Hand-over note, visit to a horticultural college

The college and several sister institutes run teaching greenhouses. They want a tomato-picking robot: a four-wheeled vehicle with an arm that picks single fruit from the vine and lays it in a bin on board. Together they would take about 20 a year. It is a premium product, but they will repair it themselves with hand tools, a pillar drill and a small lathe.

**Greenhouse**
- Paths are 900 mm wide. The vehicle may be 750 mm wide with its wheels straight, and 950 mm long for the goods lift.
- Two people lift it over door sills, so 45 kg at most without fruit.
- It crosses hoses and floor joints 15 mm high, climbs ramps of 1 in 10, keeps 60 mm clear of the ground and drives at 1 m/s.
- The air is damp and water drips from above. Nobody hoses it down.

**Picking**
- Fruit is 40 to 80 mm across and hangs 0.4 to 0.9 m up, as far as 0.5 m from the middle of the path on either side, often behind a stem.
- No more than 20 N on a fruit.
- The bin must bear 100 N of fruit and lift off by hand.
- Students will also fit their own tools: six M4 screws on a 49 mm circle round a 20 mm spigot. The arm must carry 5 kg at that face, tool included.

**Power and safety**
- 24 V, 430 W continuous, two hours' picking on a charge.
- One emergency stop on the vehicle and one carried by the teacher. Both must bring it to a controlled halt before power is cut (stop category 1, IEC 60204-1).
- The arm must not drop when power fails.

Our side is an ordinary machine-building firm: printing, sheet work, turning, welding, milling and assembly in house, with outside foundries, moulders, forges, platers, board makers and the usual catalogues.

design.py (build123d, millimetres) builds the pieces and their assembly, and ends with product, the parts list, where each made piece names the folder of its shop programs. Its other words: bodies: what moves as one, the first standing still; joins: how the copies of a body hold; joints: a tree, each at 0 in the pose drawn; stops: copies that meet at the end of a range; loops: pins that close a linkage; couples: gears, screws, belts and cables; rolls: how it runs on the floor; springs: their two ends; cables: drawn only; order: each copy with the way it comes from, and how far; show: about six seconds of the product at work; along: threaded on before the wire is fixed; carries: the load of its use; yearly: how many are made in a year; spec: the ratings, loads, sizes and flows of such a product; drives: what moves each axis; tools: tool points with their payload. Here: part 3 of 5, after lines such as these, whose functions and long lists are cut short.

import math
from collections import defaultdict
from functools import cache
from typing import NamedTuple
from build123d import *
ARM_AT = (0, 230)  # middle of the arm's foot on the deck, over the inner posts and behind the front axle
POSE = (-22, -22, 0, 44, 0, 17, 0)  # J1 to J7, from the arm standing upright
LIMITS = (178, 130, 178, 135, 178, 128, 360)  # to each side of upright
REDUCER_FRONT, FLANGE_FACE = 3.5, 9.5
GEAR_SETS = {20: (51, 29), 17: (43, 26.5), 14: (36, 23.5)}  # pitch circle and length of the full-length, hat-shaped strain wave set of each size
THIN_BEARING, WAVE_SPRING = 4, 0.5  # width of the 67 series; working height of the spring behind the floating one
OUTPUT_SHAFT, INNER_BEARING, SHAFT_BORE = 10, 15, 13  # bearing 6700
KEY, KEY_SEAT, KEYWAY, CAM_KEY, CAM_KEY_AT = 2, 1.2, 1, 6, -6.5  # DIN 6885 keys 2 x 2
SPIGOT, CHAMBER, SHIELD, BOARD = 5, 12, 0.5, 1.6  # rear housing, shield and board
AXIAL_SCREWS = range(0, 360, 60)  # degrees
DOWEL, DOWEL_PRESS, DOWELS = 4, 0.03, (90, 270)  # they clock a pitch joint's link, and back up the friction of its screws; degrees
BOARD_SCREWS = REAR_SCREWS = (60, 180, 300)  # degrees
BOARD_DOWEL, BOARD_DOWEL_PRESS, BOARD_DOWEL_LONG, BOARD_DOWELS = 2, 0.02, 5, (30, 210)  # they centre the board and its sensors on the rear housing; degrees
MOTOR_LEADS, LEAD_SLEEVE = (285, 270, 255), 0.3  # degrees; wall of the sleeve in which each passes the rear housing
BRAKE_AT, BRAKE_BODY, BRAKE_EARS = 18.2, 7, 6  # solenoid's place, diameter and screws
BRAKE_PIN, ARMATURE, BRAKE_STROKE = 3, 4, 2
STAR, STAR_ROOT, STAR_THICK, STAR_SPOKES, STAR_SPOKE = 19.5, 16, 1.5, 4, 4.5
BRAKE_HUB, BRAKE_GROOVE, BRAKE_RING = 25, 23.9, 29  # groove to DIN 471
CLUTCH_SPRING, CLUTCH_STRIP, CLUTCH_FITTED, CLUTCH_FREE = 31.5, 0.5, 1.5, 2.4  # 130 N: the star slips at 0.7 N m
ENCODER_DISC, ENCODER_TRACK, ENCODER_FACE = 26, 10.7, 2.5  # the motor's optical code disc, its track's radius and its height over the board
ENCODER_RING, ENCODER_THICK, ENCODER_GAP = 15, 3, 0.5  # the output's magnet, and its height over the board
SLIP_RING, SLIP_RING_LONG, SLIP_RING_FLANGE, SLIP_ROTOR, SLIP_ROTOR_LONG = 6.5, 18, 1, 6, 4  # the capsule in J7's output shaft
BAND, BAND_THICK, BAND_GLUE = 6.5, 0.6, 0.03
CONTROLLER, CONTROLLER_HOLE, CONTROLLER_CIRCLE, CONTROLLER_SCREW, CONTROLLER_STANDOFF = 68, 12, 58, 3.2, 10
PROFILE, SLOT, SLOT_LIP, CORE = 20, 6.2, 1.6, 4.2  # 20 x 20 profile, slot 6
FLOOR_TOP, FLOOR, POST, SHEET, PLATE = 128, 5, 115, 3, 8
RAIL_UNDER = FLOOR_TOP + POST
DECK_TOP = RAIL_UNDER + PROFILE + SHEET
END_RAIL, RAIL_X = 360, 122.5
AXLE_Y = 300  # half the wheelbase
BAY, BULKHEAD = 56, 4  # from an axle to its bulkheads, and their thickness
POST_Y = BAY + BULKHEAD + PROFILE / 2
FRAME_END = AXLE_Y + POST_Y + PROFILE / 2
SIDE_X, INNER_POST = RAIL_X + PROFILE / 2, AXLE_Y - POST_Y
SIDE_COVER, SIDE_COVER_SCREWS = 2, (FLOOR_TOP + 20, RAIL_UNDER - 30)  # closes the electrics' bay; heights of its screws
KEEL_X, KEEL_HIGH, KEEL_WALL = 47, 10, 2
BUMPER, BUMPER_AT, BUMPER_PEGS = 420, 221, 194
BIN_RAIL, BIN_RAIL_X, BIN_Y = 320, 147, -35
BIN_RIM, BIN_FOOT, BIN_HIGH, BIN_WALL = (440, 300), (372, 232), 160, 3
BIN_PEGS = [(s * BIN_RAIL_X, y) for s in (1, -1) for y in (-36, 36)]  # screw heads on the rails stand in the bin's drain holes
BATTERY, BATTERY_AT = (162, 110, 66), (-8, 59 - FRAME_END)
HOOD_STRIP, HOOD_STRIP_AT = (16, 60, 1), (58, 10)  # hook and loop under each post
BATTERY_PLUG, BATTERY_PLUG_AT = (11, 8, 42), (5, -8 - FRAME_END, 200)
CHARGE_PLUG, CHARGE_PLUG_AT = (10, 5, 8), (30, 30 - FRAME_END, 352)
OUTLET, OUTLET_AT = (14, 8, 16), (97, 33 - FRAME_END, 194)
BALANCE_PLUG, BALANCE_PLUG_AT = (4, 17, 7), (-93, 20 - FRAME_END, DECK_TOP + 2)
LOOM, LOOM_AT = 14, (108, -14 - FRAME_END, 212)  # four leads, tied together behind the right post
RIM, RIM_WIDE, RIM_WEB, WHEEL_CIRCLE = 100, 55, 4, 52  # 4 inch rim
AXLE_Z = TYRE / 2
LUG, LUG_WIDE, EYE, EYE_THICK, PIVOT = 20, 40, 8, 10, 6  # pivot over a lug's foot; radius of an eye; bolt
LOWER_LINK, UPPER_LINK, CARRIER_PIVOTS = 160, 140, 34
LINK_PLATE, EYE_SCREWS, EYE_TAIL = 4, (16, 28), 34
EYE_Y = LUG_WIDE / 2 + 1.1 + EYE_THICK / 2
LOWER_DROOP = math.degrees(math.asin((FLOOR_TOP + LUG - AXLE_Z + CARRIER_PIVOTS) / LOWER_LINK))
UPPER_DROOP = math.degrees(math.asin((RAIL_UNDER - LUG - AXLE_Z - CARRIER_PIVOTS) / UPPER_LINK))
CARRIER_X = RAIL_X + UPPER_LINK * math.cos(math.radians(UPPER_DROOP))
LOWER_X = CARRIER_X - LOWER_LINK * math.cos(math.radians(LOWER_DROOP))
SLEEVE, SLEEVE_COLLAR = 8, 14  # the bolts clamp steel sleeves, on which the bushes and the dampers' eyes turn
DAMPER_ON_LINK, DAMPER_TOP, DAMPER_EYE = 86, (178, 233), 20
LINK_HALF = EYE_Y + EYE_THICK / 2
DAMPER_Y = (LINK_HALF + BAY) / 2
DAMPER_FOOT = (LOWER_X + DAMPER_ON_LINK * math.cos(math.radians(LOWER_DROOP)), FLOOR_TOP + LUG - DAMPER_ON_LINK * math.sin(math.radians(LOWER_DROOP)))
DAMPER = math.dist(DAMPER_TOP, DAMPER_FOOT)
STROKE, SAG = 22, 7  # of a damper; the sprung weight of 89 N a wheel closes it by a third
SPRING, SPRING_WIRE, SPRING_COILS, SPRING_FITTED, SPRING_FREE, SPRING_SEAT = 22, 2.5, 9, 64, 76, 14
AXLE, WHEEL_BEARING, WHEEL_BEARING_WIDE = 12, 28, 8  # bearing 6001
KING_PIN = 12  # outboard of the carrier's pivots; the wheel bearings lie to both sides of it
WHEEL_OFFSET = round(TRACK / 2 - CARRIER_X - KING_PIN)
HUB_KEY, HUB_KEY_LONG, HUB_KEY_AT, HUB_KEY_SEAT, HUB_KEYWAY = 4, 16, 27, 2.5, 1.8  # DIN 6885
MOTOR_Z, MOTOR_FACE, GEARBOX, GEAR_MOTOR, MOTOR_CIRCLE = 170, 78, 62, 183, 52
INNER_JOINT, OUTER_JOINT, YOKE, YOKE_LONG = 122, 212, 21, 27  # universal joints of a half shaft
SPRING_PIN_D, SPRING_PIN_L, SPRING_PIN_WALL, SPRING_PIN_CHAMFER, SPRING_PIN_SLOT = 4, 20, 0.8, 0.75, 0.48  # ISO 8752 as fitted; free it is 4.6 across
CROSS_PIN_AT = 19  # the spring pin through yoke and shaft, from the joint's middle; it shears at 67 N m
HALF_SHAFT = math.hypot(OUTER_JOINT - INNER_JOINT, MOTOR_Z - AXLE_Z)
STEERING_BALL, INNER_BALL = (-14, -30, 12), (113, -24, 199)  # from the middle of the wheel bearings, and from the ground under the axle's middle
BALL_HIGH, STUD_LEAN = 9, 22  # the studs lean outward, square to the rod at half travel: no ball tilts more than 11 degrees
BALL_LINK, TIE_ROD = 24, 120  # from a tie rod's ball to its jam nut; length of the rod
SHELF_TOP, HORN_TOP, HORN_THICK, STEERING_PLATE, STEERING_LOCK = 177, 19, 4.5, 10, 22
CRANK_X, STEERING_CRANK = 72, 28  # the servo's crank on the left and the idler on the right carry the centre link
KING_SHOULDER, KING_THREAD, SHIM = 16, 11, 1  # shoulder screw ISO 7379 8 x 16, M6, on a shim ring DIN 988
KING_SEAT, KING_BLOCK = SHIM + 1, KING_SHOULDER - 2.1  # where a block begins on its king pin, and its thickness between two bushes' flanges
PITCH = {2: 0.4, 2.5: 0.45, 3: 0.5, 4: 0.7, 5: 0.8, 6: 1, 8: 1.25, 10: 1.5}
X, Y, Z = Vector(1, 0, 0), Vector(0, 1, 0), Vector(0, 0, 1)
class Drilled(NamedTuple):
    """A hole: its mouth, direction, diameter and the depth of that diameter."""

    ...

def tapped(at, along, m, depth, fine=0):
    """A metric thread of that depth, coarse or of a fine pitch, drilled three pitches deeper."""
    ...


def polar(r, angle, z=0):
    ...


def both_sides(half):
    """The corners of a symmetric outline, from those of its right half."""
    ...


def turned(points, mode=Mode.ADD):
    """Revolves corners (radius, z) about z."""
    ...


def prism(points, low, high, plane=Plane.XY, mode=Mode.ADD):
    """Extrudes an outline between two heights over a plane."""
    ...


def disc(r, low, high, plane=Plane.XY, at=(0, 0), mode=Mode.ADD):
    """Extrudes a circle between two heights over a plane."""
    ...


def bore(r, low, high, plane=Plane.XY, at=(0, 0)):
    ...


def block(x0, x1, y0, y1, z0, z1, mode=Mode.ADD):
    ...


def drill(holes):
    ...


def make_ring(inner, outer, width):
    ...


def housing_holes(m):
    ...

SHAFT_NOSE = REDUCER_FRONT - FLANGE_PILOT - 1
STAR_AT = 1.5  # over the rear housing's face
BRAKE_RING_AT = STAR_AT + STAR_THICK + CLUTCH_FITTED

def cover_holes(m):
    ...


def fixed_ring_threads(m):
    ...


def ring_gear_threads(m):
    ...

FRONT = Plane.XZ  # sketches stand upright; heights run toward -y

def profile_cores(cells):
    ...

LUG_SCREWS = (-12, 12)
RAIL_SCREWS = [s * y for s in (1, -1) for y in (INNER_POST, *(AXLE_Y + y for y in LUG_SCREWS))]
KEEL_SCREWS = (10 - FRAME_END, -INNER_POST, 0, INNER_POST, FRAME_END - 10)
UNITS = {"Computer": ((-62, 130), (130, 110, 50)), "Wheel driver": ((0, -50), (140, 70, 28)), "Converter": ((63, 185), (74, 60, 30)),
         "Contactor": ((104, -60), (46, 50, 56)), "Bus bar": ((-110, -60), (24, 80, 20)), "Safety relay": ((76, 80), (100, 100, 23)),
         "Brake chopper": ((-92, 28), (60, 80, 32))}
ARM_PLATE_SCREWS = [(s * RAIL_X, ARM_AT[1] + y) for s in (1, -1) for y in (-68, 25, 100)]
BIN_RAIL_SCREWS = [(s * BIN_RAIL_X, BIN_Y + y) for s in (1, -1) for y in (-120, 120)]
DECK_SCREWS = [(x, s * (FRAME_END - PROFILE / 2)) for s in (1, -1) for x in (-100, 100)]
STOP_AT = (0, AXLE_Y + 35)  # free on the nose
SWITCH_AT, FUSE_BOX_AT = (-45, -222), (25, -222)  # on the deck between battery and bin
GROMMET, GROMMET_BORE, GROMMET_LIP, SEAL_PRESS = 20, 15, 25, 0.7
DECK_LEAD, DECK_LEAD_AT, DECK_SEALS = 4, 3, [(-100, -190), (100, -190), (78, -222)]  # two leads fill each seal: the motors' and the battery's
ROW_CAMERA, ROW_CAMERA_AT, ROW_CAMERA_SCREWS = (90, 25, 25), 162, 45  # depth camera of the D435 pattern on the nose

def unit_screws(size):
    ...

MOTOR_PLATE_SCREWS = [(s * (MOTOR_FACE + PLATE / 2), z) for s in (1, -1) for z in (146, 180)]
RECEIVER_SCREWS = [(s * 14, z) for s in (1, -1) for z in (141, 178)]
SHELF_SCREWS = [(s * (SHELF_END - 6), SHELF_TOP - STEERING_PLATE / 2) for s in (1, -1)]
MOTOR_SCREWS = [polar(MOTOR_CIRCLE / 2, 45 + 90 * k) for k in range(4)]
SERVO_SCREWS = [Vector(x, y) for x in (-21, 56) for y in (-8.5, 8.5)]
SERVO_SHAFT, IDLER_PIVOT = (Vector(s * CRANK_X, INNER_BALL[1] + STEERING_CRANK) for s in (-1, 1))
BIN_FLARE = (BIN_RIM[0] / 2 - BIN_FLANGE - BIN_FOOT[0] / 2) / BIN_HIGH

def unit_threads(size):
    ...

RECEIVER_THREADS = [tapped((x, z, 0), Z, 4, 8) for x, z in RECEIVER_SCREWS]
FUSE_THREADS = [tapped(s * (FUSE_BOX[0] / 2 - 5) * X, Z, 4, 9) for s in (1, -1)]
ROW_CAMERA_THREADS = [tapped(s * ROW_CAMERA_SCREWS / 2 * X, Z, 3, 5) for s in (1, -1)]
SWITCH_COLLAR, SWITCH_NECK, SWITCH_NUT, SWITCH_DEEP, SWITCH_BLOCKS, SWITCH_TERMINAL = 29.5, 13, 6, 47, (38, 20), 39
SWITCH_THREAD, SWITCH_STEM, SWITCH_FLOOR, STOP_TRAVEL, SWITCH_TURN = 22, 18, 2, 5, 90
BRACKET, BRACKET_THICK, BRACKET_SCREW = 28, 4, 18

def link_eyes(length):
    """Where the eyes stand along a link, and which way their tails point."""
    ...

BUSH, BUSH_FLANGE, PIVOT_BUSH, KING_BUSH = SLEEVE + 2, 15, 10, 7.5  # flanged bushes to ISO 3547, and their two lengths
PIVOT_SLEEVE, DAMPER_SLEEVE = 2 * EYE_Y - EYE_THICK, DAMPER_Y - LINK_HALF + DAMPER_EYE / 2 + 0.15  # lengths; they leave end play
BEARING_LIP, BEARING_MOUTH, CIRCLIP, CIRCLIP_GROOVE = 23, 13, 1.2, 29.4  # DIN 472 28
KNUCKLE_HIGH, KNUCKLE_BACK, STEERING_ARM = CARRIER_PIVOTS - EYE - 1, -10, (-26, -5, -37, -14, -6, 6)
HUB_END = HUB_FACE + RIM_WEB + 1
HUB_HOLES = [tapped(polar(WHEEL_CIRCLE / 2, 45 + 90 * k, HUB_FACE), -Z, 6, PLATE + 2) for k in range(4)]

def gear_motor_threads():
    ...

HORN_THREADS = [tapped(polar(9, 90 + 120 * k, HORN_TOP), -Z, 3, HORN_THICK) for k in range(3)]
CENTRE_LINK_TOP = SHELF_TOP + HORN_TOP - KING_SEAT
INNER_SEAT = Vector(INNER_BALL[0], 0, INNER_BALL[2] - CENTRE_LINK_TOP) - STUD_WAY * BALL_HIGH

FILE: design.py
STUD_SLOPE = math.tan(math.radians(STUD_LEAN))
CENTRE_LINK_OUTLINE = both_sides([(INNER_SEAT.X + EYE, -KING_BLOCK), (INNER_SEAT.X + EYE, INNER_SEAT.Z - EYE * STUD_SLOPE), (INNER_SEAT.X + INNER_SEAT.Z / STUD_SLOPE, 0)])
CENTRE_LINK_HOLES = [hole for s in (1, -1) for hole in (Drilled((s * CRANK_X, 0, 0), -Z, BUSH, KING_BLOCK + 1, reamed=True),
                                                       tapped((s * INNER_SEAT.X, 0, INNER_SEAT.Z), -Z.rotate(Axis.Y, s * STUD_LEAN), 5, 14))]


def make_centre_link():
    """Its top is z = 0. The tie rods' inner studs stand on its slanted ends."""
    with BuildPart() as link:
        prism(CENTRE_LINK_OUTLINE, -EYE, EYE, FRONT)
        drill(CENTRE_LINK_HOLES)
    return link.part


STUD_THREAD = 8


def make_ball_stud():
    with BuildPart() as stud:
        disc(2.5, -STUD_THREAD, 0)
        hexagon(8, 0, 2.5)
        disc(2, 0, BALL_HIGH)
        with Locations((0, 0, BALL_HIGH)):
            Sphere(4.5)
    return stud.part


def make_ball_link():
    with BuildPart() as link:
        disc(7, -1.8, 1.8)
        disc(4, 6, BALL_LINK, Plane.YZ)
        Sphere(4.53, mode=Mode.SUBTRACT)
        bore(2.5, 10, BALL_LINK, Plane.YZ)
    return link.part


# ================================================================ standard parts

SOCKET = {2: 1.5, 2.5: 2, 3: 2.5, 4: 3, 5: 4, 6: 5}
CAP_HEAD = {2: 3.8, 2.5: 4.5, 3: 5.5, 4: 7, 5: 8.5, 6: 10}
NUT = {4: (7, 3.2, 5), 6: (10, 5.2, 7), 10: (16, 8.4, 11.4)}


def hexagon(flats, low, high, mode=Mode.ADD):
    prism([tuple(polar(flats / math.sqrt(3), 60 * k))[:2] for k in range(6)], low, high, mode=mode)


def make_screw(standard, d, length):
    r = d / 2
    head, top = {"ISO4762": ([(r, 0), (CAP_HEAD[d] / 2, 0), (CAP_HEAD[d] / 2, 0.9 * d), (CAP_HEAD[d] / 2 - 0.1 * d, d)], d),
                 "ISO7380": ([(r, 0), (0.95 * d, 0), (0.95 * d, 0.08 * d), (0.8 * d, 0.3 * d), (0.42 * d, 0.55 * d)], 0.55 * d),
                 "ISO10642": ([(r, -0.62 * d), (1.12 * d, 0)], 0)}[standard]
    with BuildPart() as screw:
        turned([(0, -length), (0.8 * r, -length), (r, 0.1 * d - length), *head, (0, top)])
        hexagon(SOCKET[d] if standard == "ISO4762" else 0.62 * d, top - 0.4 * d, top, Mode.SUBTRACT)
    return screw.part


WASHER = {3: (7, 0.5), 4: (9, 0.8)}  # ISO 10673, normal series


def make_washer_screw(d, length):
    """A cap screw with a captive washer, whose underside is z = 0."""
    across, thick = WASHER[d]
    with BuildPart() as screw:
        disc(across / 2, 0, thick)
        with Locations((0, 0, thick)):
            add(make_screw("ISO4762", d, length))
    return screw.part


def make_set_screw(d, length):
    with BuildPart() as screw:
        turned([(0, -length), (0.35 * d, -length), (d / 2, 0.15 * d - length), (d / 2, 0), (0, 0)])
        hexagon(d / 2, -0.4 * d, 0, Mode.SUBTRACT)
    return screw.part


def make_threaded_rod(d, length):
    with BuildPart() as rod:
        disc(d / 2, -length, 0)
    return rod.part


def make_lock_nut(d):
    flats, high, top = NUT[d]
    with BuildPart() as nut:
        hexagon(flats, 0, high)
        disc(0.46 * flats, high, top)
        Hole(d / 2)
    return nut.part


def make_jam_nut():
    with BuildPart() as nut:
        hexagon(8, 0, 2.5)
        Hole(2.5)
    return nut.part


def make_slot_nut():
    """Its shoulders bear on z = 0 under the lips of a slot along x. Two round corners let it turn one way."""
    with BuildPart() as nut:
        prism(both_sides([(4, -3.1), (5, -2.1), (5, 0)]), -2.9, 2.9, Plane.YZ)
        prism([(-2.9, -5, 2.61), (2.9, -5), (2.9, 5, 2.61), (-2.9, 5)], -3.1, 0, mode=Mode.INTERSECT)
        prism([(-2.9, -2.9, 2.61), (2.9, -2.9), (2.9, 2.9, 2.61), (-2.9, 2.9)], 0, 1.3)
        Hole(2.5)
    return nut.part


def make_bush(length):
    r, hole, end = BUSH / 2, SLEEVE / 2 + 0.03, 1 - length
    with BuildPart() as bush:
        turned([(hole, end), (r - 0.3, end), (r, end + 0.5), (r, 0), (BUSH_FLANGE / 2, 0), (BUSH_FLANGE / 2, 1), (hole, 1)])
    return bush.part


def make_spring_pin(d, length, wall, taper, slot):
    with BuildPart() as pin:
        with Locations((0, 0, -length / 2)):
            Cylinder(d / 2, length)
            chamfer(pin.edges().filter_by(GeomType.CIRCLE), taper, 0.5 * wall)
            Cylinder(d / 2 - wall, length, mode=Mode.SUBTRACT)
        with Locations((0, -d / 2, -length / 2)):
            Box(slot, d, length, mode=Mode.SUBTRACT)
    return pin.part


KING_NECK = 2.6


def make_king_pin():
    m, r, top = PIVOT / 2, SLEEVE / 2, KING_SHOULDER + 5.5
    with BuildPart() as pin:
        turned([(0, -KING_THREAD), (m - 0.6, -KING_THREAD), (m, 0.6 - KING_THREAD), (m, -KING_NECK), (2.3, -KING_NECK), (2.3, 0), (r, 0), (r, KING_SHOULDER),
                (6.5, KING_SHOULDER), (6.5, top - 0.5), (6, top), (0, top)])
        hexagon(4, top - 3.3, top, Mode.SUBTRACT)
    return pin.part


def make_key(size, length):
    with BuildPart() as key:
        with BuildSketch():
            SlotOverall(length, size)
        extrude(amount=size)
        chamfer(key.edges().filter_by(Plane.XY), 0.2)
    return key.part


def make_circlip(inside, outside, gap):
    with BuildPart() as clip:
        add(make_ring(inside / 2, outside / 2, CIRCLIP))
        block(0, outside, -gap / 2, gap / 2, 0, CIRCLIP, Mode.SUBTRACT)
    return clip.part


def make_o_ring(inside, cord):
    with BuildPart() as ring:
        Torus((inside + cord) / 2, cord / 2)
    return ring.part


def make_standoff():
    with BuildPart() as standoff:
        hexagon(5.5, 0, CONTROLLER_STANDOFF)
        disc(1.5, -6, 0)
        bore(1.5, CONTROLLER_STANDOFF - 6, CONTROLLER_STANDOFF)
    return standoff.part


# ================================================================ how it goes together

pieces, places, bodies = {}, defaultdict(list), defaultdict(list, frame=[])
joins, joints, loops, stops, couples, drives, springs, cables = [], [], [], [], [], [], [], []
HOME = Location()
AL, AL_SHEET, PROFILE_AL = "aluminium 6061-T6", "aluminium 5052-H32", "aluminium 6063-T6"
SCREW_NAMES = {"ISO4762": "Cap screw", "ISO7380": "Button screw", "ISO10642": "Countersunk screw"}


def point(frame, p=(0, 0, 0)):
    return [round(v, 4) for v in (frame * Pos(*p)).position]


def heading(frame, v):
    return [round(c, 6) for c in (frame * Pos(*v)).position - frame.position]


def facing(at, way, x_dir=None):
    return Plane(at, x_dir=x_dir, z_dir=way).location


def made(name, material, finish):
    pieces[name] = {"folder": name.lower().replace(" ", "_"), "material": material, "finish": finish}
    return name


def bought(name, what, material=None, finish=None, grams=None, threads=(), **more):
    listed = [{"male": False, "d": h.thread, "pitch": PITCH[h.thread], "from": list(h.at), "to": list(Vector(h.at) + h.along * h.thread_depth)} if isinstance(h, Drilled) else h for h in threads]
    pieces[name] = {k: v for k, v in dict(bought=what, material=material, finish=finish, grams=grams, threads=listed, **more).items() if v}
    return name


def thread(d, low, high, pitch=None, male=True):
    return {"male": male, "d": d, "pitch": pitch or PITCH[d], "from": [0, 0, high], "to": [0, 0, low]}


def join(how, first, *others):
    joins.extend([first, other, how] for other in others)


def hinge(name, on, frame, axis, moves=None, kind="hinge", **more):
    joints.append({"name": name, "type": kind, "on": on, "moves": moves or name, "at": point(frame), "axis": heading(frame, axis), **more})
    return moves or name


def pin_loop(first, second, frame, axis, **more):
    loops.append({"between": [first, second], "at": point(frame), "axis": heading(frame, axis), **more})


class Bench:
    """A group of pieces that is built aside. Places and ways are given in its frame."""

    def __init__(self, name, frame=HOME, body="frame"):
        self.name, self.frame, self.body, self.steps = name, frame, body, []

    def via(self, *corners):
        """Corners of a cable's way."""
        return [(self.body, Vector(point(self.frame, p))) for p in corners]

    def copy(self, piece, at=HOME, body=None):
        places[piece].append(self.frame * at)
        name = f"{piece}-{len(places[piece])}"
        bodies[body or self.body].append(name)
        return name

    def step(self, names, way=Z, travel=40, **more):
        self.steps.append({"put": names, "from": heading(self.frame, way), "travel": travel, **more} if self.steps else {"put": names})
        return names

    def steer(self, names, *moves):
        """Pieces that come in by several straight moves, given from their place outward."""
        self.steps.append({"put": names, "path": [heading(self.frame, move) for move in moves]})

    def put(self, piece, at=HOME, way=Z, travel=40, body=None):
        return self.step([self.copy(piece, at, body)], way, travel)[0]

    def put_all(self, piece, ats, way=Z, travel=40, body=None):
        return self.step([self.copy(piece, at, body) for at in ats], way, travel)

    def screws(self, standard, d, length, heads, way, body=None, finish=None):
        """Screws whose heads bear at these points and look this way."""
        name = bought(f"{SCREW_NAMES[standard]} M{d}x{length}", f"{standard} M{d}x{length}", finish=finish)
        return self.put_all(name, [facing(p, way) for p in heads], way, length + 2, body)

    def screws_in(self, standard, d, length, holes, body=None, finish=None):
        for h in holes:
            sunk = (h.sink - 2.24 * d) / 2 if h.sink else 0
            self.screws(standard, d, length, [Vector(h.at) + h.along * sunk], -h.along, body, finish)

    def slot_nuts(self, faces, way, travel):
        self.put_all(SLOT_NUT, [face * Pos(0, 0, -SLOT_LIP) for face in faces], way, travel)

    def aside(self, name, at=HOME, body=None):
        return Bench(f"{self.name} {name}".strip(), self.frame * at, body or self.body)

    def within(self, at, body=None):
        """The same group, seen from another frame."""
        view = Bench(self.name, self.frame * at, body or self.body)
        view.steps = self.steps
        return view

    def bring(self, group, way=Z, travel=100):
        order.append({"group": group.name, "steps": group.steps})
        self.step([f"@{group.name}"], way, travel)

    def bearing(self, size, at, way, inner_body, outer_body, travel=60):
        what = f"BEARING {size}" if size == 6001 else f"ball bearing {size} 2RS"
        data = () if size == 6001 else ("bearing steel", "bright steel", 1 if size == 6700 else 2.5)
        rings = [bought(f"Bearing {size} {ring} ring", what, *data) for ring in ("inner", "outer")]
        return self.step([self.copy(rings[0], at, inner_body), self.copy(rings[1], at, outer_body)], way, travel)


order = []
robot = Bench("")

# ---------------------------------------------------------------- frame

SLOT_NUT = bought("Slot nut", "hammer nut for profile 20, slot 6, M5, steel", "mild steel", "zinc steel", 1, [thread(5, -3.1, 1.3, male=False)])
ALONG_X, ALONG_Y = Rot(0, 90, 0), Rot(90, 0, 0)
MID_POST, MID_RAIL = FLOOR_TOP + POST / 2, RAIL_UNDER + PROFILE / 2


def profile(name):
    return made(name, PROFILE_AL, "anodised aluminium")

def portal(name, axle, side, plate):
    """Two posts and a bulkhead; at the frame's ends also the end rail on its corner brackets."""
    bench = robot.aside(name, Pos(0, axle + side * POST_Y, 0))
    end, h = axle * side > 0, PROFILE / 2
    bench.put(made(plate, AL_SHEET, "grey anodised"), Pos(0, -side * (h + BULKHEAD / 2), 0) * ALONG_Y)
    for x in (-RAIL_X, RAIL_X):
        bench.put(profile("Post"), Pos(x, 0, MID_POST), side * Y)
        nuts = [facing((x, -side * h, MID_POST), -side * Y, Z)]
        nuts += [facing((x + s * h, 0, RAIL_UNDER - BRACKET_SCREW), s * X, Z) for s in (1, -1) if end]
        nuts += [facing((x, h, BUMPER_AT + z), Y, Z) for z in profile_cores(2) if end and side > 0]
        nuts += [facing((math.copysign(SIDE_X, x), 0, z), x * X, Z) for z in SIDE_COVER_SCREWS if not end]
        bench.slot_nuts(nuts, Z, 70 if end else POST)
        bench.screws("ISO7380", 5, 8, [(x, -side * (h + BULKHEAD), MID_POST)], -side * Y)
    if end:
        corners = [(x + s * h, s) for x in (-RAIL_X, RAIL_X) for s in (1, -1)]
        bench.put(profile("End rail"), Pos(0, 0, MID_RAIL) * ALONG_X)
        bench.slot_nuts([facing((x + s * BRACKET_SCREW, 0, RAIL_UNDER), -Z, X) for x, s in corners]
                        + [facing((x, 0, RAIL_UNDER + PROFILE), Z, X) for x, y in DECK_SCREWS if y * side > 0], X, END_RAIL)
        bracket = bought("Corner bracket", "corner bracket 2028 for profile 20", "aluminium", "grey aluminium", 10)
        bench.put_all(bracket, [Pos(x, 0, RAIL_UNDER) * Rot(0, 0, 90 - 90 * s) for x, s in corners], side * Y)
        bench.screws("ISO7380", 5, 8, [(x + s * BRACKET_SCREW, 0, RAIL_UNDER - BRACKET_THICK) for x, s in corners], -Z)
        for x, s in corners:
            bench.screws("ISO7380", 5, 8, [(x + s * BRACKET_THICK, 0, RAIL_UNDER - BRACKET_SCREW)], s * X)
    return bench


def nose_portal():
    bench = portal("nose portal", AXLE_Y, 1, "Steering bulkhead")
    face = bench.within(facing((0, -PROFILE / 2, ROW_CAMERA_AT), Y, X))
    face.put(bought("Row camera", "stereo depth camera, USB, 5 V 3.5 W, 90 x 25 x 25", "aluminium", "aluminium", 72, ROW_CAMERA_THREADS))
    face.screws("ISO4762", 3, 8, [h.at - BULKHEAD * Z for h in ROW_CAMERA_THREADS], -Z)
    return bench


def corner_name(axle, side):
    return f"{'front' if axle > 0 else 'rear'} {'right' if side > 0 else 'left'}"


def wheel_drive(side):
    """A gear motor on its plate."""
    body = f"{corner_name(-1, side)} drive"
    bench = robot.aside(body, facing((side * MOTOR_FACE, -AXLE_Y, MOTOR_Z), side * X, Y))
    what = "right-angle planetary gear motor 24 V 100 W, 27 to 1, 110 rpm, 7 N m, with encoder, spring-applied brake and cross-drilled shaft"
    bench.put(made("Motor plate", AL, "aluminium"), HOME if side > 0 else Rot(0, 0, 180))
    parts = bench.step([bench.copy(bought("Wheel motor", what, "steel", "black paint", 1900, gear_motor_threads())),
                        bench.copy(bought("Wheel motor shaft", what, "steel", "steel", 50), body=body)], -Z)
    bench.screws("ISO7380", 5, 16, [p + PLATE * Z for p in MOTOR_SCREWS], Z)
    hinge(body, "frame", bench.frame, -side * Z)
    drives.append({"joint": f"{corner_name(-1, side)} wheel", "by": parts, "rated": 7, "peak": 18, "speed": 660, "brake": True})  # through the half shaft
    return bench


def king_pin(bench, block, at, body):
    """A bush from each side of a block, so that a flange takes the thrust both ways; then the pin, and the shim on which it is screwed down into that body."""
    view, bush = bench.within(at), bought("King pin bush", f"flanged plain bush 8 x 10 x {KING_BUSH}, flange 15, plastic", "PA6", "black plastic", 0.4)
    for z, way in ((KING_SEAT, -Z), (KING_SEAT + KING_BLOCK, Z)):
        join("press", block, view.put(bush, facing(z * Z, way), way, 25))
    pin = bought("King pin", "shoulder screw 8 x 16, M6, ISO 7379, 12.9", "alloy steel", "blackened steel", 13.5, [thread(PIVOT, -KING_THREAD, -KING_NECK)])
    view.put(pin, Pos(0, 0, SHIM), Z, 40, body)
    view.put(bought("King pin shim", "shim ring 6 x 12 x 1, stainless steel, DIN 988", "stainless steel", "steel", 0.7), HOME, -Z, 15, body)


def steering_linkage(shelf):
    """Crank, centre link and idler: a parallelogram that carries the tie rods' inner balls across."""
    tips = [Pos(root + Vector(0, -STEERING_CRANK, HORN_TOP)) for root in (SERVO_SHAFT, IDLER_PIVOT)]
    bench = shelf.aside("linkage", body=hinge("centre link", "steering", shelf.frame * tips[0], Z))
    idler = shelf.aside("idler", Pos(IDLER_PIVOT), hinge("idler", "frame", shelf.frame * Pos(IDLER_PIVOT), Z))
    pin_loop(bench.body, idler.body, shelf.frame * tips[1], Z)
    link = bench.put(made("Centre link", AL, "anodised aluminium"), Pos(0, INNER_BALL[1], CENTRE_LINK_TOP - SHELF_TOP))
    for tip, body in zip(tips, ("steering", idler.body)):
        king_pin(bench, link, tip * Rot(180, 0, 0), body)
    bench.put(made("Steering crank", AL, "aluminium"), Pos(SERVO_SHAFT + HORN_TOP * Z), body="steering")
    king_pin(idler, idler.put(made("Idler arm", AL, "anodised aluminium"), Pos(0, 0, KING_SEAT)), HOME, "frame")
    bench.bring(idler, Z, 40)
    return bench


def steering_drive():
    bench = robot.aside("steering drive", Pos(0, AXLE_Y, SHELF_TOP))
    servo, what = bench.within(Pos(SERVO_SHAFT)), "digital servo 24 V, 6 N m, 65 x 30 x 48, with disc horn"
    bench.put(made("Servo shelf", AL, "aluminium"))
    parts = servo.step([servo.copy(bought("Steering servo", what, "aluminium", "black paint", 160)),
                        servo.copy(bought("Servo horn", what, "aluminium", "red paint", 8, HORN_THREADS), body="steering")], Z, 50)
    servo.screws("ISO7380", 4, 10, [p + 3 * Z for p in SERVO_SCREWS], Z)
    hinge("steering", "frame", servo.frame, Z, range=[-STEERING_LOCK, STEERING_LOCK])
    drives.append({"joint": "steering", "by": parts, "rated": 4, "peak": 6, "speed": 300})
    bench.bring(steering_linkage(bench), Z, 40)
    servo.screws("ISO4762", 3, 14, [h.at + STEERING_PLATE * Z for h in HORN_THREADS], Z, "steering")
    return bench


def build_frame():
    under = FLOOR_TOP - FLOOR
    robot.put(made("Floor plate", AL_SHEET, "grey anodised"), Pos(0, 0, under))
    robot.put_all(profile("Keel"), [Pos(s * KEEL_X, 0, under) * Rot(-90, 0, 0) for s in (1, -1)], -Z)
    keel = [(s * KEEL_X, y) for s in (1, -1) for y in KEEL_SCREWS]
    robot.screws("ISO4762", 4, 14, [(*p, FLOOR_TOP) for p in keel], Z)
    robot.put_all(bought("Lock nut M4", "ISO10511 M4"), [facing((*p, under - KEEL_WALL), -Z) for p in keel], -Z)

    rear = robot.aside("rear bay")
    rear.bring(portal("motor portal", -AXLE_Y, 1, "Motor bulkhead"))
    for side in (1, -1):
        rear.bring(wheel_drive(side), -Y, 200)
    tail = portal("tail portal", -AXLE_Y, -1, "End plate")
    radio = bought("Radio stop", "receiver of a hand-held radio emergency stop, 24 V 2 W, two safety contacts, sealed", "PA6", "black plastic", 60, RECEIVER_THREADS)
    tail.put(radio, facing((0, PROFILE / 2 + BULKHEAD, 0), Y, -X), Y)
    tail.screws("ISO7380", 4, 10, [(x, PROFILE / 2, z) for x, z in RECEIVER_SCREWS], -Y)
    rear.bring(tail, -Y)
    front = robot.aside("front bay")
    front.bring(steering_drive())
    for side in (1, -1):
        rear.screws("ISO7380", 4, 12, [(x, side * (BAY + BULKHEAD) - AXLE_Y, z) for x, z in MOTOR_PLATE_SCREWS], side * Y, finish="blackened steel")
        front.bring(nose_portal() if side > 0 else portal("servo portal", AXLE_Y, side, "Steering bulkhead"), side * Y)
        front.screws("ISO7380", 4, 12, [(x, side * (BAY + BULKHEAD) + AXLE_Y, z) for x, z in SHELF_SCREWS], side * Y, finish="blackened steel")
    robot.bring(rear)
    robot.bring(front)
    robot.screws("ISO4762", 5, 16, [(s * RAIL_X, a + y, under) for s in (1, -1) for a in (-AXLE_Y, AXLE_Y) for y in (-POST_Y, POST_Y)], -Z, finish="blackened steel")

    for name, what, grams in (("Computer", "fanless embedded computer 12 V 25 W with CAN, Ethernet and USB", 750),
                              ("Wheel driver", "dual motor driver 24 V 2 x 15 A with encoder and stop inputs, brake outputs and servo output", 260),
                              ("Converter", "DC-DC converter 24 V to 12 V 60 W", 220),
                              ("Contactor", "sealed DC contactor 50 A, coil 24 V with suppressor, studs in rubber boots", 190),
                              ("Brake chopper", "shunt regulator for 24 V with braking resistor and thermal cut-out, clamps at 30 V, takes 20 A for a second", 280),
                              ("Bus bar", "bus bar 100 A with four studs in rubber boots", 60),
                              ("Safety relay", "two-channel safety relay 24 V 2 W, with contacts that open at once and after 0.5 s", 200)):
        at, size = UNITS[name]
        robot.put(bought(name, what, "aluminium", "black paint", grams, unit_threads(size)), Pos(*at, FLOOR_TOP), Z, 140)
        robot.screws("ISO7380", 4, 10, [(at[0] + x, at[1] + y, under) for x, y in unit_screws(size)], -Z)

    top = robot.aside("deck")
    deck = top.put(made("Deck", AL_SHEET, "anodised aluminium"), Pos(0, 0, DECK_TOP - SHEET))
    top.put_all(profile("Bin rail"), [Pos(s * BIN_RAIL_X, BIN_Y, DECK_TOP + PROFILE / 2) * ALONG_Y for s in (1, -1)])
    top.slot_nuts([facing((*p, DECK_TOP), -Z, Y) for p in BIN_RAIL_SCREWS], Y, BIN_RAIL)
    top.screws("ISO7380", 5, 8, [(*p, DECK_TOP - SHEET) for p in BIN_RAIL_SCREWS], -Z)
    pegs = [(x, BIN_Y + y, DECK_TOP + PROFILE) for x, y in BIN_PEGS]
    top.slot_nuts([facing(p, Z, Y) for p in pegs], Y, BIN_RAIL)
    top.screws("ISO4762", 5, 5, pegs, Z)
    for name, what, colour, at, kind, travel in (("Stop button", "latching mushroom stop button 22 mm, turn to release, 2 NC, 24 V 3 A", "red", STOP_AT, "slide", STOP_TRAVEL),
                                                 ("Main switch", "selector switch 22 mm, 2 positions, 2 NO, 24 V 6 A", "black", SWITCH_AT, "hinge", SWITCH_TURN)):
        panel = top.within(Pos(*at, DECK_TOP))
        unit = panel.step([panel.copy(bought(name, what, "PA6", "black plastic", 14, [thread(SWITCH_THREAD, -SWITCH_NECK, 0, 1.5)])),
                           panel.copy(bought(f"{name} head", what, "PA6", f"{colour} plastic", 14 if kind == "slide" else 5), body=name.lower())], Z, 50)
        hinge(name.lower(), "frame", panel.frame, -Z, kind=kind, range=[0, travel], holds_by=unit)  # drawn with the contacts closed
        nut = bought("Panel nut", "panel nut M22 x 1.5", "PA6", "black plastic", 4, [thread(SWITCH_THREAD, 0, SWITCH_NUT, 1.5, False)])
        panel.put(nut, Pos(0, 0, -SHEET - SWITCH_NUT), -Z, 50)
        panel.put(bought(f"{name} contacts", what, "PA6", "grey plastic", 28), HOME, -Z, 20)
    grommet = bought("Grommet", f"push-in grommet with tapered lead, bore {GROMMET_BORE}, for a {GROMMET} hole in {SHEET} sheet", "rubber", "black rubber", 2)
    top.put(grommet, Pos(*ARM_AT, DECK_TOP), Z, 10)
    seal = bought("Sealing grommet", f"push-in sealing grommet for two leads of {DECK_LEAD}, for a {GROMMET} hole in {SHEET} sheet", "rubber", "black rubber", 3)
    join("press", deck, *top.put_all(seal, [Pos(*at, DECK_TOP) for at in DECK_SEALS], Z, 10))
    fuses = top.within(Pos(*FUSE_BOX_AT, DECK_TOP))
    fuses.put(bought("Fuse box", "panel fuse box 32 V with sealed lid and 30 A, 20 A and 5 A blade fuses", "PA6", "black plastic", 60, FUSE_THREADS))
    fuses.screws("ISO7380", 4, 10, [h.at - SHEET * Z for h in FUSE_THREADS], -Z)
    for s in (1, -1):
        rail = robot.aside(f"{'right' if s > 0 else 'left'} rail")
        rail.put(profile("Long rail"), Pos(s * RAIL_X, 0, MID_RAIL) * ALONG_Y)
        rail.slot_nuts([facing((x, y, RAIL_UNDER + PROFILE), Z, Y) for x, y in ARM_PLATE_SCREWS if x * s > 0], Y, 210)
        robot.bring(rail)
        side = robot.within(facing((s * SIDE_X, 0, 0), s * X, s * Y))
        side.put(made("Side cover", AL_SHEET, "grey anodised"))
        side.screws("ISO7380", 5, 6, [(y, z, SIDE_COVER) for y in (INNER_POST, -INNER_POST) for z in SIDE_COVER_SCREWS], Z)
    return top


# ---------------------------------------------------------------- suspension and wheels

BUSHING = bought("Pivot bush", "flanged plain bush 8 x 10 x 10, flange 15, plastic", "PA6", "black plastic", 0.5)
LOWER_AT = Pos(LOWER_X, 0, FLOOR_TOP + LUG)
UPPER_AT = Pos(RAIL_X, 0, RAIL_UNDER - LUG)
CARRIER_AT = Pos(CARRIER_X, 0, AXLE_Z)
HUB_AT = CARRIER_AT * Pos(KING_PIN, 0, 0)


def pivot_sleeve(bench, at, body, way=-Y):
    bench.within(at).put(made("Pivot sleeve", "stainless steel 303", "steel"), facing((0, -PIVOT_SLEEVE / 2, 0), Y), way, 50, body)


def bushed(bench, piece, at, links):
    """A block with two bushes pressed into each of its pivot bores, and in them the sleeve of the link at that height."""
    name = bench.put(made(piece, AL, "anodised aluminium"), at)
    for s in (1, -1):
        join("press", name, *bench.within(at).put_all(BUSHING, [facing((0, s * LUG_WIDE / 2, z), s * Y) for z in links], s * Y, 15))
    for z, link in links.items():
        pivot_sleeve(bench, at * Pos(0, 0, z), link)
    return name


def pivot_bolt(bench, at, length, head, nut, body):
    view, way = bench.within(at, body), math.copysign(1, head - nut) * Y
    view.screws("ISO4762", PIVOT, length, [(0, head, 0)], way, finish="blackened steel")
    view.put(bought("Lock nut M6", "ISO7040 M6"), facing((0, nut, 0), -way), -way, 14)


def suspension_link(corner, level, at, length):
    bench = corner.aside(f"{level} link", at, f"{corner.name} {level} link")
    bench.put(made(f"{level.capitalize()} link plate", "aluminium 7075-T6", "anodised aluminium"), Pos(0, 0, -EYE - LINK_PLATE))
    eyes = [(x, way, s * EYE_Y) for x, way in link_eyes(length) for s in (1, -1)]
    bench.put_all(made("Pivot eye", AL, "anodised aluminium"), [Pos(x, y, 0) * Rot(0, 0, 90 - 90 * way) for x, way, y in eyes])
    bolts = [(x + way * along, y) for x, way, y in eyes for along in EYE_SCREWS]
    bench.screws("ISO4762", 4, 20, [(*p, -EYE - LINK_PLATE) for p in bolts], -Z, finish="blackened steel")
    bench.put_all(bought("Lock nut M4", "ISO10511 M4"), [Pos(p) for p in bolts], Z, 10)
    if length == LOWER_LINK:
        pivot_sleeve(bench, Pos(DAMPER_ON_LINK, 0, 0), bench.body, Z)
    return bench


def wheel_hub(bench, holder, wheel, driven):
    """Bearings, axle and hub in a carrier or knuckle; the bench's z points outward."""
    rings = [bench.bearing(6001, Pos(0, 0, z), Z, wheel, bench.body) for z in (-WHEEL_BEARING_WIDE, 0)]
    bench.put(bought("Circlip", "internal circlip DIN472 28 x 1.2", "spring steel", "blackened steel", 1.8, flexible=True), Pos(0, 0, WHEEL_BEARING_WIDE))
    axle = bench.put(made("Drive axle" if driven else "Stub axle", "steel C45", "zinc steel"), HOME, -Z, 90, wheel)
    for inner, outer in rings:
        join("press", holder, outer)
        join("press", axle, inner)
    key = bought("Hub key", "parallel key DIN6885 A 4 x 4 x 16, steel C45", "steel C45", "steel", 1.9)
    join("press", axle, bench.put(key, facing((AXLE / 2 - HUB_KEY_SEAT, 0, HUB_KEY_AT), X, Z), X, 10, wheel))
    bench.put(made("Wheel hub", AL, "aluminium"), HOME, Z, 60, wheel)
    bench.put(bought("Washer M10", "ISO7089 M10"), Pos(0, 0, HUB_END), body=wheel)
    bench.put(bought("Lock nut M10", "ISO7040 M10"), Pos(0, 0, HUB_END + 2), body=wheel)
    return axle


def link_swing(stroke):
    """How far the lower link rises, in degrees, when its dampers close by that stroke."""
    reach = math.dist((LOWER_X, FLOOR_TOP + LUG), DAMPER_TOP)
    angles = [math.acos((reach ** 2 + DAMPER_ON_LINK ** 2 - length ** 2) / (2 * reach * DAMPER_ON_LINK)) for length in (DAMPER, DAMPER - stroke)]
    return round(math.degrees(angles[0] - angles[1]), 2)


def damper(corner, s):
    lean = math.degrees(math.asin((DAMPER_TOP[0] - DAMPER_FOOT[0]) / DAMPER))
    bench = corner.aside(f"damper {'a' if s > 0 else 'b'}", Pos(DAMPER_FOOT[0], s * DAMPER_Y, DAMPER_FOOT[1]) * Rot(0, lean, 0))
    what = f"coil-over oil damper, {DAMPER + SAG:.0f} between eyes, stroke {STROKE}, with spring {SPRING_WIRE} x {SPRING} x {SPRING_FREE} free, 6.7 N/mm"
    case = hinge(bench.name, "frame", bench.frame * Pos(0, 0, DAMPER), Y)
    rod = hinge(f"{case} rod", case, bench.frame, Z, kind="slide", range=[-SAG, STROKE - SAG])
    pin_loop(rod, f"{corner.name} lower link", bench.frame, Y)
    spring = bench.copy(bought("Damper spring", what, "spring steel", "black paint", 22), Pos(0, 0, SPRING_SEAT), case)
    bench.step([bench.copy(bought("Damper body", what, "aluminium", "aluminium", 45), body=case), bench.copy(bought("Damper rod", what, "steel", "chrome", 25), body=rod), spring])
    for z, way, body in ((0, s * Y, f"{corner.name} lower link"), (DAMPER, -s * Y, "frame")):
        bench.put(made("Damper sleeve", "stainless steel 303", "steel"), facing(z * Z - way * (DAMPER_Y - LINK_HALF), way), -way, 25, body)
    springs.append({"copy": spring, "from": [rod, point(bench.frame, (0, 0, SPRING_SEAT))], "to": [case, point(bench.frame, (0, 0, SPRING_SEAT + SPRING_FITTED))]})
    return bench


def half_shaft(corner, side, wheel):
    """The jointed shaft from the gear motor to the axle; its cross pins are driven in from the rover's tail."""
    name, what = corner.name, "telescopic double universal joint shaft 21 mm, bores 12, 20 N m"
    dip = Rot(0, math.degrees(math.asin((MOTOR_Z - AXLE_Z) / HALF_SHAFT)), 0)
    inner, outer = Pos(INNER_JOINT, 0, MOTOR_Z), Pos(OUTER_JOINT, 0, AXLE_Z)
    yokes = [(inner * Rot(90 - 90 * side, 0, 0) * Rot(0, 180, 0), f"{name} drive"), (outer * Rot(90 - 90 * side, 0, 0), wheel)]
    first = hinge(f"{name} inner cross", f"{name} drive", corner.frame * inner, Y)
    sleeve = hinge(f"{name} sleeve", first, corner.frame * inner * dip, Z)
    spline = hinge(f"{name} spline", sleeve, corner.frame * inner * dip, X, kind="slide")
    second = hinge(f"{name} outer cross", wheel, corner.frame * outer, Y)
    for s in (1, -1):
        pin_loop(spline, second, corner.frame * outer * dip * Pos(0, 0, s * (YOKE / 2 - 2)), Z)
    parts = [("Shaft yoke", 30, *yokes[0]), ("Shaft yoke", 30, *yokes[1]), ("Shaft cross", 8, inner * dip, first), ("Shaft cross", 8, outer * dip, second),
             ("Shaft sleeve", 95, inner * dip * Rot(90, 0, 0), sleeve), ("Shaft spline", 100, outer * dip * Rot(90, 180, 0), spline)]
    unit = corner.step([corner.copy(bought(piece, what, "steel", "blackened steel", grams), at, body) for piece, grams, at, body in parts], -X, 30)
    return [(copy, *yoke) for copy, yoke in zip(unit, yokes)]


def cross_pin(bench, shaft, yoke, at, body):
    pin = bought("Spring pin", "slotted spring pin ISO 8752 4 x 20, heavy duty, 11.24 kN", "spring steel", "blackened steel", 1.2)
    join("press", bench.within(at).put(pin, facing((CROSS_PIN_AT, -SPRING_PIN_L / 2, 0), -Y, X), -Y, 22, body), yoke, shaft)


def build_corner(axle, side):
    name, driven = corner_name(axle, side), axle < 0
    at = Pos(0, axle, 0) * Rot(0, 0, 90 - 90 * side)
    corner, wheel = robot.aside(name, at), f"{name} wheel"
    outward = HUB_AT * facing((0, 0, 0), X, -side * Y)
    ends = {s: CARRIER_AT * Pos(0, 0, s * CARRIER_PIVOTS) for s in (1, -1)}
    lower = hinge(f"{name} lower link", "frame", at * LOWER_AT, -Y, range=[link_swing(-SAG), link_swing(STROKE - SAG)])
    upper = hinge(f"{name} upper link", "frame", at * UPPER_AT, -Y)
    if driven:
        holder = top = hinge(f"{name} carrier", lower, at * ends[-1], Y)
        upright = corner.aside("upright", body=holder)
        shaft = wheel_hub(upright.within(outward), bushed(upright, "Wheel carrier", CARRIER_AT, {CARRIER_PIVOTS: upper, -CARRIER_PIVOTS: lower}), wheel, driven)
    else:
        foot = hinge(f"{name} lower swivel", lower, at * ends[-1], Y)
        holder = hinge(f"{name} knuckle", foot, at * HUB_AT, Z)
        top = hinge(f"{name} upper swivel", holder, at * HUB_AT, Z)
        upright = corner.aside("upright", body=holder)
        knuckle = upright.put(made("Knuckle" if side > 0 else "Left knuckle", AL, "anodised aluminium"), HUB_AT * Rot(90 - 90 * side, 0, 0))
        wheel_hub(upright.within(outward), knuckle, wheel, driven)
        for s, body, link in ((1, top, upper), (-1, foot, lower)):
            swivel = Bench(body, at, body)
            king_pin(swivel, bushed(swivel, "Swivel block", ends[s] * Rot(90 - 90 * s, 0, 0), {0: link}), HUB_AT * facing((0, 0, s * KNUCKLE_HIGH), s * Z), holder)
            upright.bring(swivel, s * Z, 30)
    pin_loop(upper, top, at * ends[1], Y)
    hinge(wheel, holder, at * HUB_AT, -side * X)
    corner.bring(upright)
    if driven:
        yokes = half_shaft(corner, side, wheel)
        cross_pin(corner, shaft, *yokes[1])
    for level, s, root, droop, length in (("lower", -1, LOWER_AT, LOWER_DROOP, LOWER_LINK), ("upper", 1, UPPER_AT, UPPER_DROOP, UPPER_LINK)):
        link, lug = suspension_link(corner, level, root * Rot(0, droop, 0) * Rot(90 + 90 * s, 0, 0), length), corner.aside(f"{level} lug")
        corner.within(Rot(0, droop, 0)).bring(link, -X, 40)
        bushed(lug, "Pivot lug", root * Rot(90 + 90 * s, 0, 0), {0: link.body})
        corner.bring(lug, s * Z, 40)
        for place in (root, ends[s]):
            pivot_bolt(corner, place, 70, -side * LINK_HALF, side * LINK_HALF, link.body)
    for s in (1, -1):
        corner.bring(damper(corner, s), s * Y, 40)
    pivot_bolt(corner, Pos(DAMPER_FOOT[0], 0, DAMPER_FOOT[1]), 120, -side * (LINK_HALF + DAMPER_SLEEVE), side * (LINK_HALF + DAMPER_SLEEVE), lower)

    frame = robot.within(at)
    frame.bring(corner, X, 200)
    frame.screws("ISO4762", 5, 12, [(LOWER_X, y, FLOOR_TOP - FLOOR) for y in LUG_SCREWS], -Z, finish="blackened steel")
    for s in (1, -1):
        pivot_bolt(frame, Pos(DAMPER_TOP[0], 0, DAMPER_TOP[1]), 40, s * (BAY + BULKHEAD), s * (BAY - DAMPER_SLEEVE), "frame")
    if driven:
        cross_pin(frame, bodies[f"{name} drive"][0], *yokes[0])
    else:
        tie_rod(side, holder)
    return frame.within(outward * Pos(0, 0, WHEEL_OFFSET), wheel)


def tie_rod(side, knuckle):
    inner, outer = (Vector(side * x, AXLE_Y + y, z) for x, y, z in (INNER_BALL, point(HUB_AT, STEERING_BALL)))
    way, lean, body = (outer - inner).normalized(), Z.rotate(Axis.Y, side * STUD_LEAN), f"{corner_name(1, side)} tie rod"
    up = (lean - way * way.dot(lean)).normalized()
    bench, what = robot.aside(body, body=body), "ball link M5 with ball stud, tilts 13 degrees each way"
    bench.put(bought("Tie rod", f"ROD M5x{TIE_ROD}"), facing((inner + outer + way * TIE_ROD) / 2, way))
    for ball, s, holder in ((inner, 1, "centre link"), (outer, -1, knuckle)):
        bench.put(bought("Jam nut", "ISO4035 M5"), facing(ball + s * way * BALL_LINK, s * way), -s * way, 20)
        link = bought("Ball link", what, "aluminium", "black paint", 4, [tapped((BALL_LINK, 0, 0), -X, 5, 14)])
        stud = bought("Ball stud", what, "steel", "zinc steel", 5, [thread(5, -STUD_THREAD, 0)])
        bench.step([bench.copy(link, facing(ball, up, s * way)), bench.copy(stud, facing(ball - lean * BALL_HIGH, lean, Y.cross(lean)), holder)], -s * way, 20)
    order.append({"group": bench.name, "steps": bench.steps})
    robot.steer([f"@{bench.name}"], lean * (STUD_THREAD + 0.2), way * -12, 46 * Y, way * -153, 120 * Z)
    hinge(body, "centre link", Pos(inner), way, kind="ball")
    pin_loop(body, knuckle, Pos(outer), Z, type="ball")


def fit_wheel(bench):
    wheel, what = Bench(bench.body, bench.frame, bench.body), "pneumatic wheel 10 inch, 254 x 80, block tread, on a split aluminium rim"
    wheel.step([wheel.copy(bought("Rim", what, "aluminium", "aluminium", 220)), wheel.copy(bought("Tyre", what, "rubber", "black rubber", 1080))])
    bench.bring(wheel, Z, 80)
    bench.screws("ISO4762", 6, 12, [(h.at.X, h.at.Y, RIM_WEB / 2) for h in HUB_HOLES], Z)
    return [bench.body, wheel.steps[0]["put"][1]]


def build_rover():
    deck = build_frame()
    hubs = [build_corner(axle, side) for axle in (-AXLE_Y, AXLE_Y) for side in (1, -1)]
    robot.put(profile("Bumper"), Pos(0, FRAME_END + PROFILE / 2, BUMPER_AT) * ALONG_X, Y)
    robot.screws("ISO7380", 5, 25, [(s * RAIL_X, FRAME_END + PROFILE, BUMPER_AT + z) for s in (1, -1) for z in profile_cores(2)], Y)
    pegs = [(s * BUMPER_PEGS, FRAME_END + PROFILE / 2, BUMPER_AT + PROFILE) for s in (1, -1)]
    robot.slot_nuts([facing(p, Z, X) for p in pegs], X, BUMPER)
    robot.screws("ISO4762", 5, 5, pegs, Z)
    robot.put(bought("Outlet plug", "inline socket XT60 for accessories, 2 poles", "PA6", "#e8b020 plastic", 3.5), Pos(OUTLET_AT), Z, 80)
    robot.bring(deck)
    robot.screws("ISO7380", 5, 8, [(*p, DECK_TOP) for p in DECK_SCREWS], Z)
    robot.screws("ISO7380", 5, 30, [(s * RAIL_X, y, DECK_TOP) for s in (1, -1) for y in RAIL_SCREWS], Z)
    return [fit_wheel(hub) for hub in hubs]


def load_deck():
    pad = robot.put(bought("Battery pad", "self-adhesive hook and loop pad 140 x 90", "fabric", "black fabric", 10), Pos(*BATTERY_AT, DECK_TOP))
    pack = bought("Battery", "lithium battery pack 24 V 15 Ah with protection board and thermistor", "cells in PVC sleeve", "#0c50d0 plastic", 2200)
    join("glue", pad, "Deck-1", robot.put(pack, Pos(*BATTERY_AT, DECK_TOP + 1)))  # each half of the pad is glued; they part to change the battery
    tub = robot.aside("bin", Pos(0, BIN_Y, DECK_TOP + PROFILE))
    tub.put(made("Bin", "PETG", "#cfc8f2 plastic"))
    wall = Vector(0, -1, -BIN_FLARE).normalized()
    join("glue", "Bin-1", tub.put(made("Sign board", "acrylic", "#3c96e6 plastic"), facing((0, -BIN_FOOT[1] / 2, 0), wall, X), wall))
    robot.bring(tub, Z, 30)
    join("rests", "Bin-1", "Bin rail-1", "Bin rail-2")
    join("rests", robot.put(bought("Harvest", "picked tomatoes", "fruit", "#e04a1e plastic", 5000, prop=True), tub.frame * Pos(0, 0, BIN_WALL), Z, 170), "Bin-1")
    robot.put(bought("Battery plug", "inline battery connector, 2 poles, 30 A, in its sleeve", "PA6", "black plastic", 8), Pos(BATTERY_PLUG_AT), -Y)
    robot.put(bought("Charge plug", "inline charging socket, 2 poles, 5 A", "PA6", "#e0508c plastic", 0.6), Pos(CHARGE_PLUG_AT))
    robot.put(bought("Balance plug", "keyed balance socket of the battery pack, 7 poles, with its cap", "PA6", "black plastic", 0.5), Pos(BALANCE_PLUG_AT), -Y)
    tie = robot.copy(bought("Cable tie", "cable tie 2.5 x 100, nylon, 80 N", "PA6", "black plastic", 0.3, flexible=True), Pos(LOOM_AT))
    robot.steps.append({"put": [tie], "in_place": "tied"})
    roof = Pos(*BATTERY_AT, DECK_TOP + 1 + BATTERY[2])
    strip = bought("Hood strip", "self-adhesive hook and loop strip 16 x 60", "fabric", "black fabric", 1)
    strips = robot.put_all(strip, [roof * Pos(s * HOOD_STRIP_AT[0], HOOD_STRIP_AT[1], 0) for s in (1, -1)])
    hood = robot.put(made("Battery hood", "PETG", "black plastic"), roof * Pos(0, 0, HOOD_STRIP[2]), Z, 80)
    for name in strips:
        join("glue", name, "Battery-1", hood)  # the strips part by hand, like the battery's pad


# ---------------------------------------------------------------- arm


def brake_clutch(spindle, m, body):
    """The star is not keyed: only the spring's friction turns it with the hub."""
    bench = spindle.aside("clutch", Pos(0, 0, m.rear))
    bench.put(made("Brake hub", "phosphor bronze", "bronze"))
    star = bench.put(made("Brake star", "spring steel", "blackened steel"), Pos(0, 0, STAR_AT), Z, 10, body)
    what = f"wave spring washer {BRAKE_HUB + 0.3} x {CLUTCH_SPRING} x {CLUTCH_STRIP}, {CLUTCH_FREE} free, 130 N at {CLUTCH_FITTED}"
    spring = bench.put(bought("Clutch spring", what, "spring steel", "blackened steel", 1.1, flexible=True), Pos(0, 0, STAR_AT + STAR_THICK), Z, 10)
    bench.put(bought("Clutch ring", f"flat snap ring without lugs for a shaft of {BRAKE_HUB}, {CIRCLIP} thick", "spring steel", "steel", 1.9, flexible=True), Pos(0, 0, BRAKE_RING_AT) * Rot(0, 0, 180), Z, 10)
    hinge(body, spindle.body, bench.frame * Pos(0, 0, STAR_AT), Z, holds_by=[spring, star])
    return bench


def slip_ring(bench, board, flange, moving):
    """J7 twists off every fruit, so no lead runs through it. A soft sleeve in the output shaft turns the capsule's rotor without side load."""
    what = f"capsule slip ring {SLIP_RING} x {SLIP_RING_LONG}, 12 gold rings of 48 V 1 A, for CAN and USB 2.0"
    stator, rotor = bench.step([bench.copy(bought("Slip ring", what, "PA6", "black plastic", 1.5)), bench.copy(bought("Slip ring rotor", what, "PA6", "black plastic", 0.5), body=moving)])
    sleeve = bought("Slip ring sleeve", "silicone tube, bore 5.9, wall 0.9", "silicone", "white rubber", 0.07)
    join("glue", board, stator)
    join("press", bench.put(sleeve, Pos(0, 0, SLIP_RING_LONG + 0.5), Z, 10, moving), rotor, flange)
    return bench

def build_module(number, m, at, fixed, moving):
    """One joint module, as it is built and tested before it goes into its shell."""
    axis, size, kit = f"J{number}", m.name, m.kit
    bench, spin = Bench(f"{axis} module", at, fixed), f"{axis} rotor"
    limit, angle = LIMITS[number - 1], POSE[number - 1]
    output, outer = bench.within(Rot(0, 0, angle), moving), 6704 if m.brake else 6703
    motor = f"frameless torque motor {2 * m.stator:g} x {m.stack}, bore {2 * m.shaft:g}, 24 V, {m.torque / m.ratio / 0.7:.2f} N m"
    # A high-torque gear set of catalogue pitch circle and length in rings made to order, rated at its mean torque; its teeth are left out
    reducer = f"strain wave reducer made to order, gear size {m.gear}, {2 * m.r:g} across, {GEAR_SETS[m.gear][1]} long, with crossed roller bearing, {m.ratio} to 1, {m.torque} N m"
    grams = {"Large": (215, 115, 190, 200, 75), "Medium": (165, 65, 130, 135, 52), "Small": (80, 20, 84, 78, 38)}[size]

    housing = bench.put(made(f"{size} motor housing", AL, "black anodised"))
    seal = bought(f"{kit} shaft seal", f"rotary seal {2 * m.shaft:g} x {2 * m.shaft + 4:g} x 2, PTFE sliding ring with NBR O-ring", "rubber NBR", "black rubber", 0.4)
    join("press", housing, bench.put(seal, Pos(0, 0, m.seal_at), -Z, 50))
    stator = bench.put(bought(f"{size} stator", motor, "laminated steel and copper", "copper", grams[0]), HOME, -Z, 50)
    join("glue", housing, stator)

    spindle = bench.aside("spindle", body=spin)
    shaft = spindle.put(made(f"{size} motor shaft", "aluminium 7075-T6", "grey anodised"))
    keys = {length: bought(f"Key 2x{length}", f"parallel key DIN6885 A 2 x 2 x {length}, steel C45", "steel C45", "steel", 0.03 * length) for length in (m.key, CAM_KEY)}
    join("press", shaft, spindle.put(keys[m.key], facing((m.shaft - KEY_SEAT, 0, m.key_at), X, Z), X, 10))
    rotor = spindle.put(bought(f"{size} rotor", motor, "steel ring with neodymium magnets", "nickel", grams[1]), HOME, -Z, 50)
    join("glue", shaft, rotor)
    if m.brake:
        spindle.bring(brake_clutch(spindle, m, f"{axis} brake star"), -Z, 40)
    else:
        spindle.put(made("Rotor spacer", AL, "aluminium"), Pos(0, 0, m.rear), -Z)
    # Each bearing is pressed on or into the motor shaft by the ring that turns with it; its other ring slides into place.
    front, back = (spindle.bearing(outer, Pos(0, 0, z - THIN_BEARING), way, spin, fixed) for z, way in ((m.bearing_front, Z), (m.rear, -Z)))
    inside = [spindle.bearing(6700, Pos(0, 0, z), way, moving, spin) for z, way in ((SHAFT_NOSE - THIN_BEARING, Z), (m.shaft_end, -Z))]
    join("press", shaft, front[0], back[0], *(rings[1] for rings in inside))
    bench.bring(spindle, -Z, 70)
    join("glue", housing, front[1])  # retaining compound locates the shaft both ways

    key = bench.copy(keys[CAM_KEY], facing((m.shaft - KEY_SEAT, 0, CAM_KEY_AT), X, Z), spin)
    bench.steer([key], KEY * X, 30 * Z)
    join("press", shaft, key)
    o_ring = bought(f"{size} O-ring", f"ORING {2 * m.teeth + 1:g}x1")
    bench.put(o_ring, Pos(0, 0, m.reducer_back + 0.4))
    gears = bench.step([bench.copy(bought(f"{size} flexspline", reducer, "alloy steel", "grey steel", grams[2], sum(fixed_ring_threads(m), []))),
                        output.copy(bought(f"{size} ring gear", reducer, "alloy steel", "bright steel", grams[3], ring_gear_threads(m))),
                        bench.copy(bought(f"{size} wave generator", reducer, "bearing steel", "bright steel", grams[4]), body=spin)])
    bench.screws("ISO4762", 2, 6, [polar(m.housing_circle, a, m.seat) for a in AXIAL_SCREWS[::2]], -Z)

    rear = bench.aside("rear")
    plate = rear.put(made(f"{size} rear housing", AL, "black anodised"))
    pegs = [Pos(polar(m.board_circle, a, m.board_at - BOARD + 0.1)) for a in BOARD_DOWELS]
    join("press", plate, *rear.put_all(bought("Dowel 2x5", "ISO2338 2x5"), pegs, -Z, 10))
    spring = bought(f"{kit} wave washer", f"narrow wave spring washer for bearing {outer}, 1.2 free, 20 N at {WAVE_SPRING}", "spring steel", "blackened steel", 0.15)
    rear.put(spring, Pos(0, 0, m.rear - THIN_BEARING - WAVE_SPRING))
    join("glue", plate, rear.put(made(f"{kit} shield", "electrical steel M400-50A", "steel"), Pos(0, 0, m.rear)))
    sleeve = bought(f"{kit} lead sleeve", f"silicone sleeving, bore {m.lead}, wall {LEAD_SLEEVE}", "silicone", "white rubber", 0.02)
    join("glue", plate, *rear.put_all(sleeve, [Pos(polar(m.lead_at, a, m.rear - SPIGOT - 0.7)) for a in MOTOR_LEADS], Z, 10))
    if m.brake:
        floor, what = m.rear - SPIGOT - 0.5, f"pin brake solenoid 24 V 2 W, spring applied, hardened pin {BRAKE_PIN}, stroke {BRAKE_STROKE}"
        place, pin = Pos(0, BRAKE_AT, floor), f"{axis} brake"
        brake = rear.step([rear.copy(bought("Brake solenoid", what, "steel", "zinc steel", 3.5), place), rear.copy(bought("Brake pin", what, "steel", "bright steel", 0.5), place, pin)], -Z)
        # The solenoid's own coil and spring hold the pin at the two ends
        hinge(pin, fixed, at * place, Z, kind="slide", range=[0, BRAKE_STROKE], holds_by=brake)
        stops.extend({"joint": pin, "at": end, "between": brake} for end in (0, BRAKE_STROKE))
        rear.screws("ISO4762", 2, 5, [(s * BRAKE_EARS, BRAKE_AT, floor - 1) for s in (1, -1)], -Z)
    bench.bring(rear, -Z, 30)
    bench.screws_in("ISO7380", 2.5, 5, housing_holes(m)[-len(REAR_SCREWS):])
    join("glue", shaft, gears[2])  # the key carries the torque, retaining compound holds it along the shaft

    output.put(o_ring, Pos(0, 0, REDUCER_FRONT - 0.4))
    pinned = output.aside("output")
    flange = pinned.put(made(f"{size} output flange", "aluminium 7075-T6", "aluminium"))
    dowels = pinned.put_all(bought(f"Dowel 4x{m.dowel_long}", f"ISO2338 4x{m.dowel_long}"), [Pos(polar(m.dowel_circle, a, REDUCER_FRONT)) for a in DOWELS], Z, 10)
    join("press", flange, *dowels)
    output.bring(pinned, Z, 90)
    output.screws("ISO10642", 2.5, 10, [polar(m.flange_circle, a, FLANGE_FACE - 0.05) for a in AXIAL_SCREWS], Z)
    # The pins are driven in once the screws are tight, each with its slot in the line of the load.
    gear_pin = bought("Spring pin 3x10", "slotted spring pin ISO 8752 3 x 10, heavy duty, 6.32 kN", "spring steel", "blackened steel", 0.33, flexible=True)
    for driven in output.put_all(gear_pin, [Rot(0, 0, a) * Pos(m.gear_pin_circle, 0, FLANGE_FACE) for a in m.gear_pins], Z, 12):
        join("press", driven, flange, gears[1])
    # The motor's encoder is optical, so the output's ring is the only magnet near the board.
    code = bought(f"{kit} encoder disc", f"reflective optical absolute encoder disc {ENCODER_DISC} on a hub, bore {2 * m.shaft:g}", "aluminium", "chrome", 1.7)
    join("glue", shaft, bench.put(code, Pos(0, 0, m.rear), -Z, 20, spin))
    magnet = bought("Encoder ring", f"two-pole encoder ring magnet N45SH, {ENCODER_RING} x {OUTPUT_SHAFT} x {ENCODER_THICK}", "neodymium", "nickel", 2.2)
    join("glue", flange, bench.put(magnet, Pos(0, 0, m.encoders), -Z, 20, moving))
    board = bench.put(made(f"{kit} driver board", "FR4", "green"), Pos(0, 0, m.board_at) * Rot(180, 0, 0), -Z, 20)
    lid = bench.within(Pos(0, 0, m.board_at - BOARD) * Rot(180, 0, 0))
    lid.put(made(f"{kit} module cover", AL, "black anodised"), HOME, Z, 20)
    lid.screws("ISO10642", 2, m.cover + 5, [h.at - 0.06 * Z for h in cover_holes(m)], Z)
    relief = bench.copy(bought("Strain relief", "bead of neutral-cure silicone as the leads' strain relief", "silicone", "white rubber", 0.2), Pos(0, 0, m.board_at - BOARD))
    bench.steps.append({"put": [relief], "in_place": "poured"})
    join("glue", board, relief)
    if number == len(LIMITS):
        bench.bring(slip_ring(bench.aside("slip ring", Pos(0, 0, m.board_at - BOARD)), board, flange, moving), -Z, 40)

    hinge(axis, fixed, at, Z, moving, range=[-limit - angle, limit - angle])
    hinge(spin, fixed, at, Z)
    couples.append({"follows": spin, "drive": axis, "ratio": m.ratio, "between": [gears[2], gears[1]], "unit": True})
    drives.append({"joint": axis, "by": [stator, rotor], "rated": m.torque, "peak": m.peak, "speed": m.speed, "brake": m.brake})
    return bench


def put_band(bench, r, at, link, way=Z, travel=30):
    """A band over the ring of screws whose middle is at, on a silicone adhesive that peels off for service."""
    band = bench.within(at).put(made(f"Band {2 * r:g}", "silicone", "black rubber"), Pos(0, 0, -BAND / 2), way, travel)
    join("glue", link, band)


ARM_FOOT = Pos(*ARM_AT, DECK_TOP + PLATE)
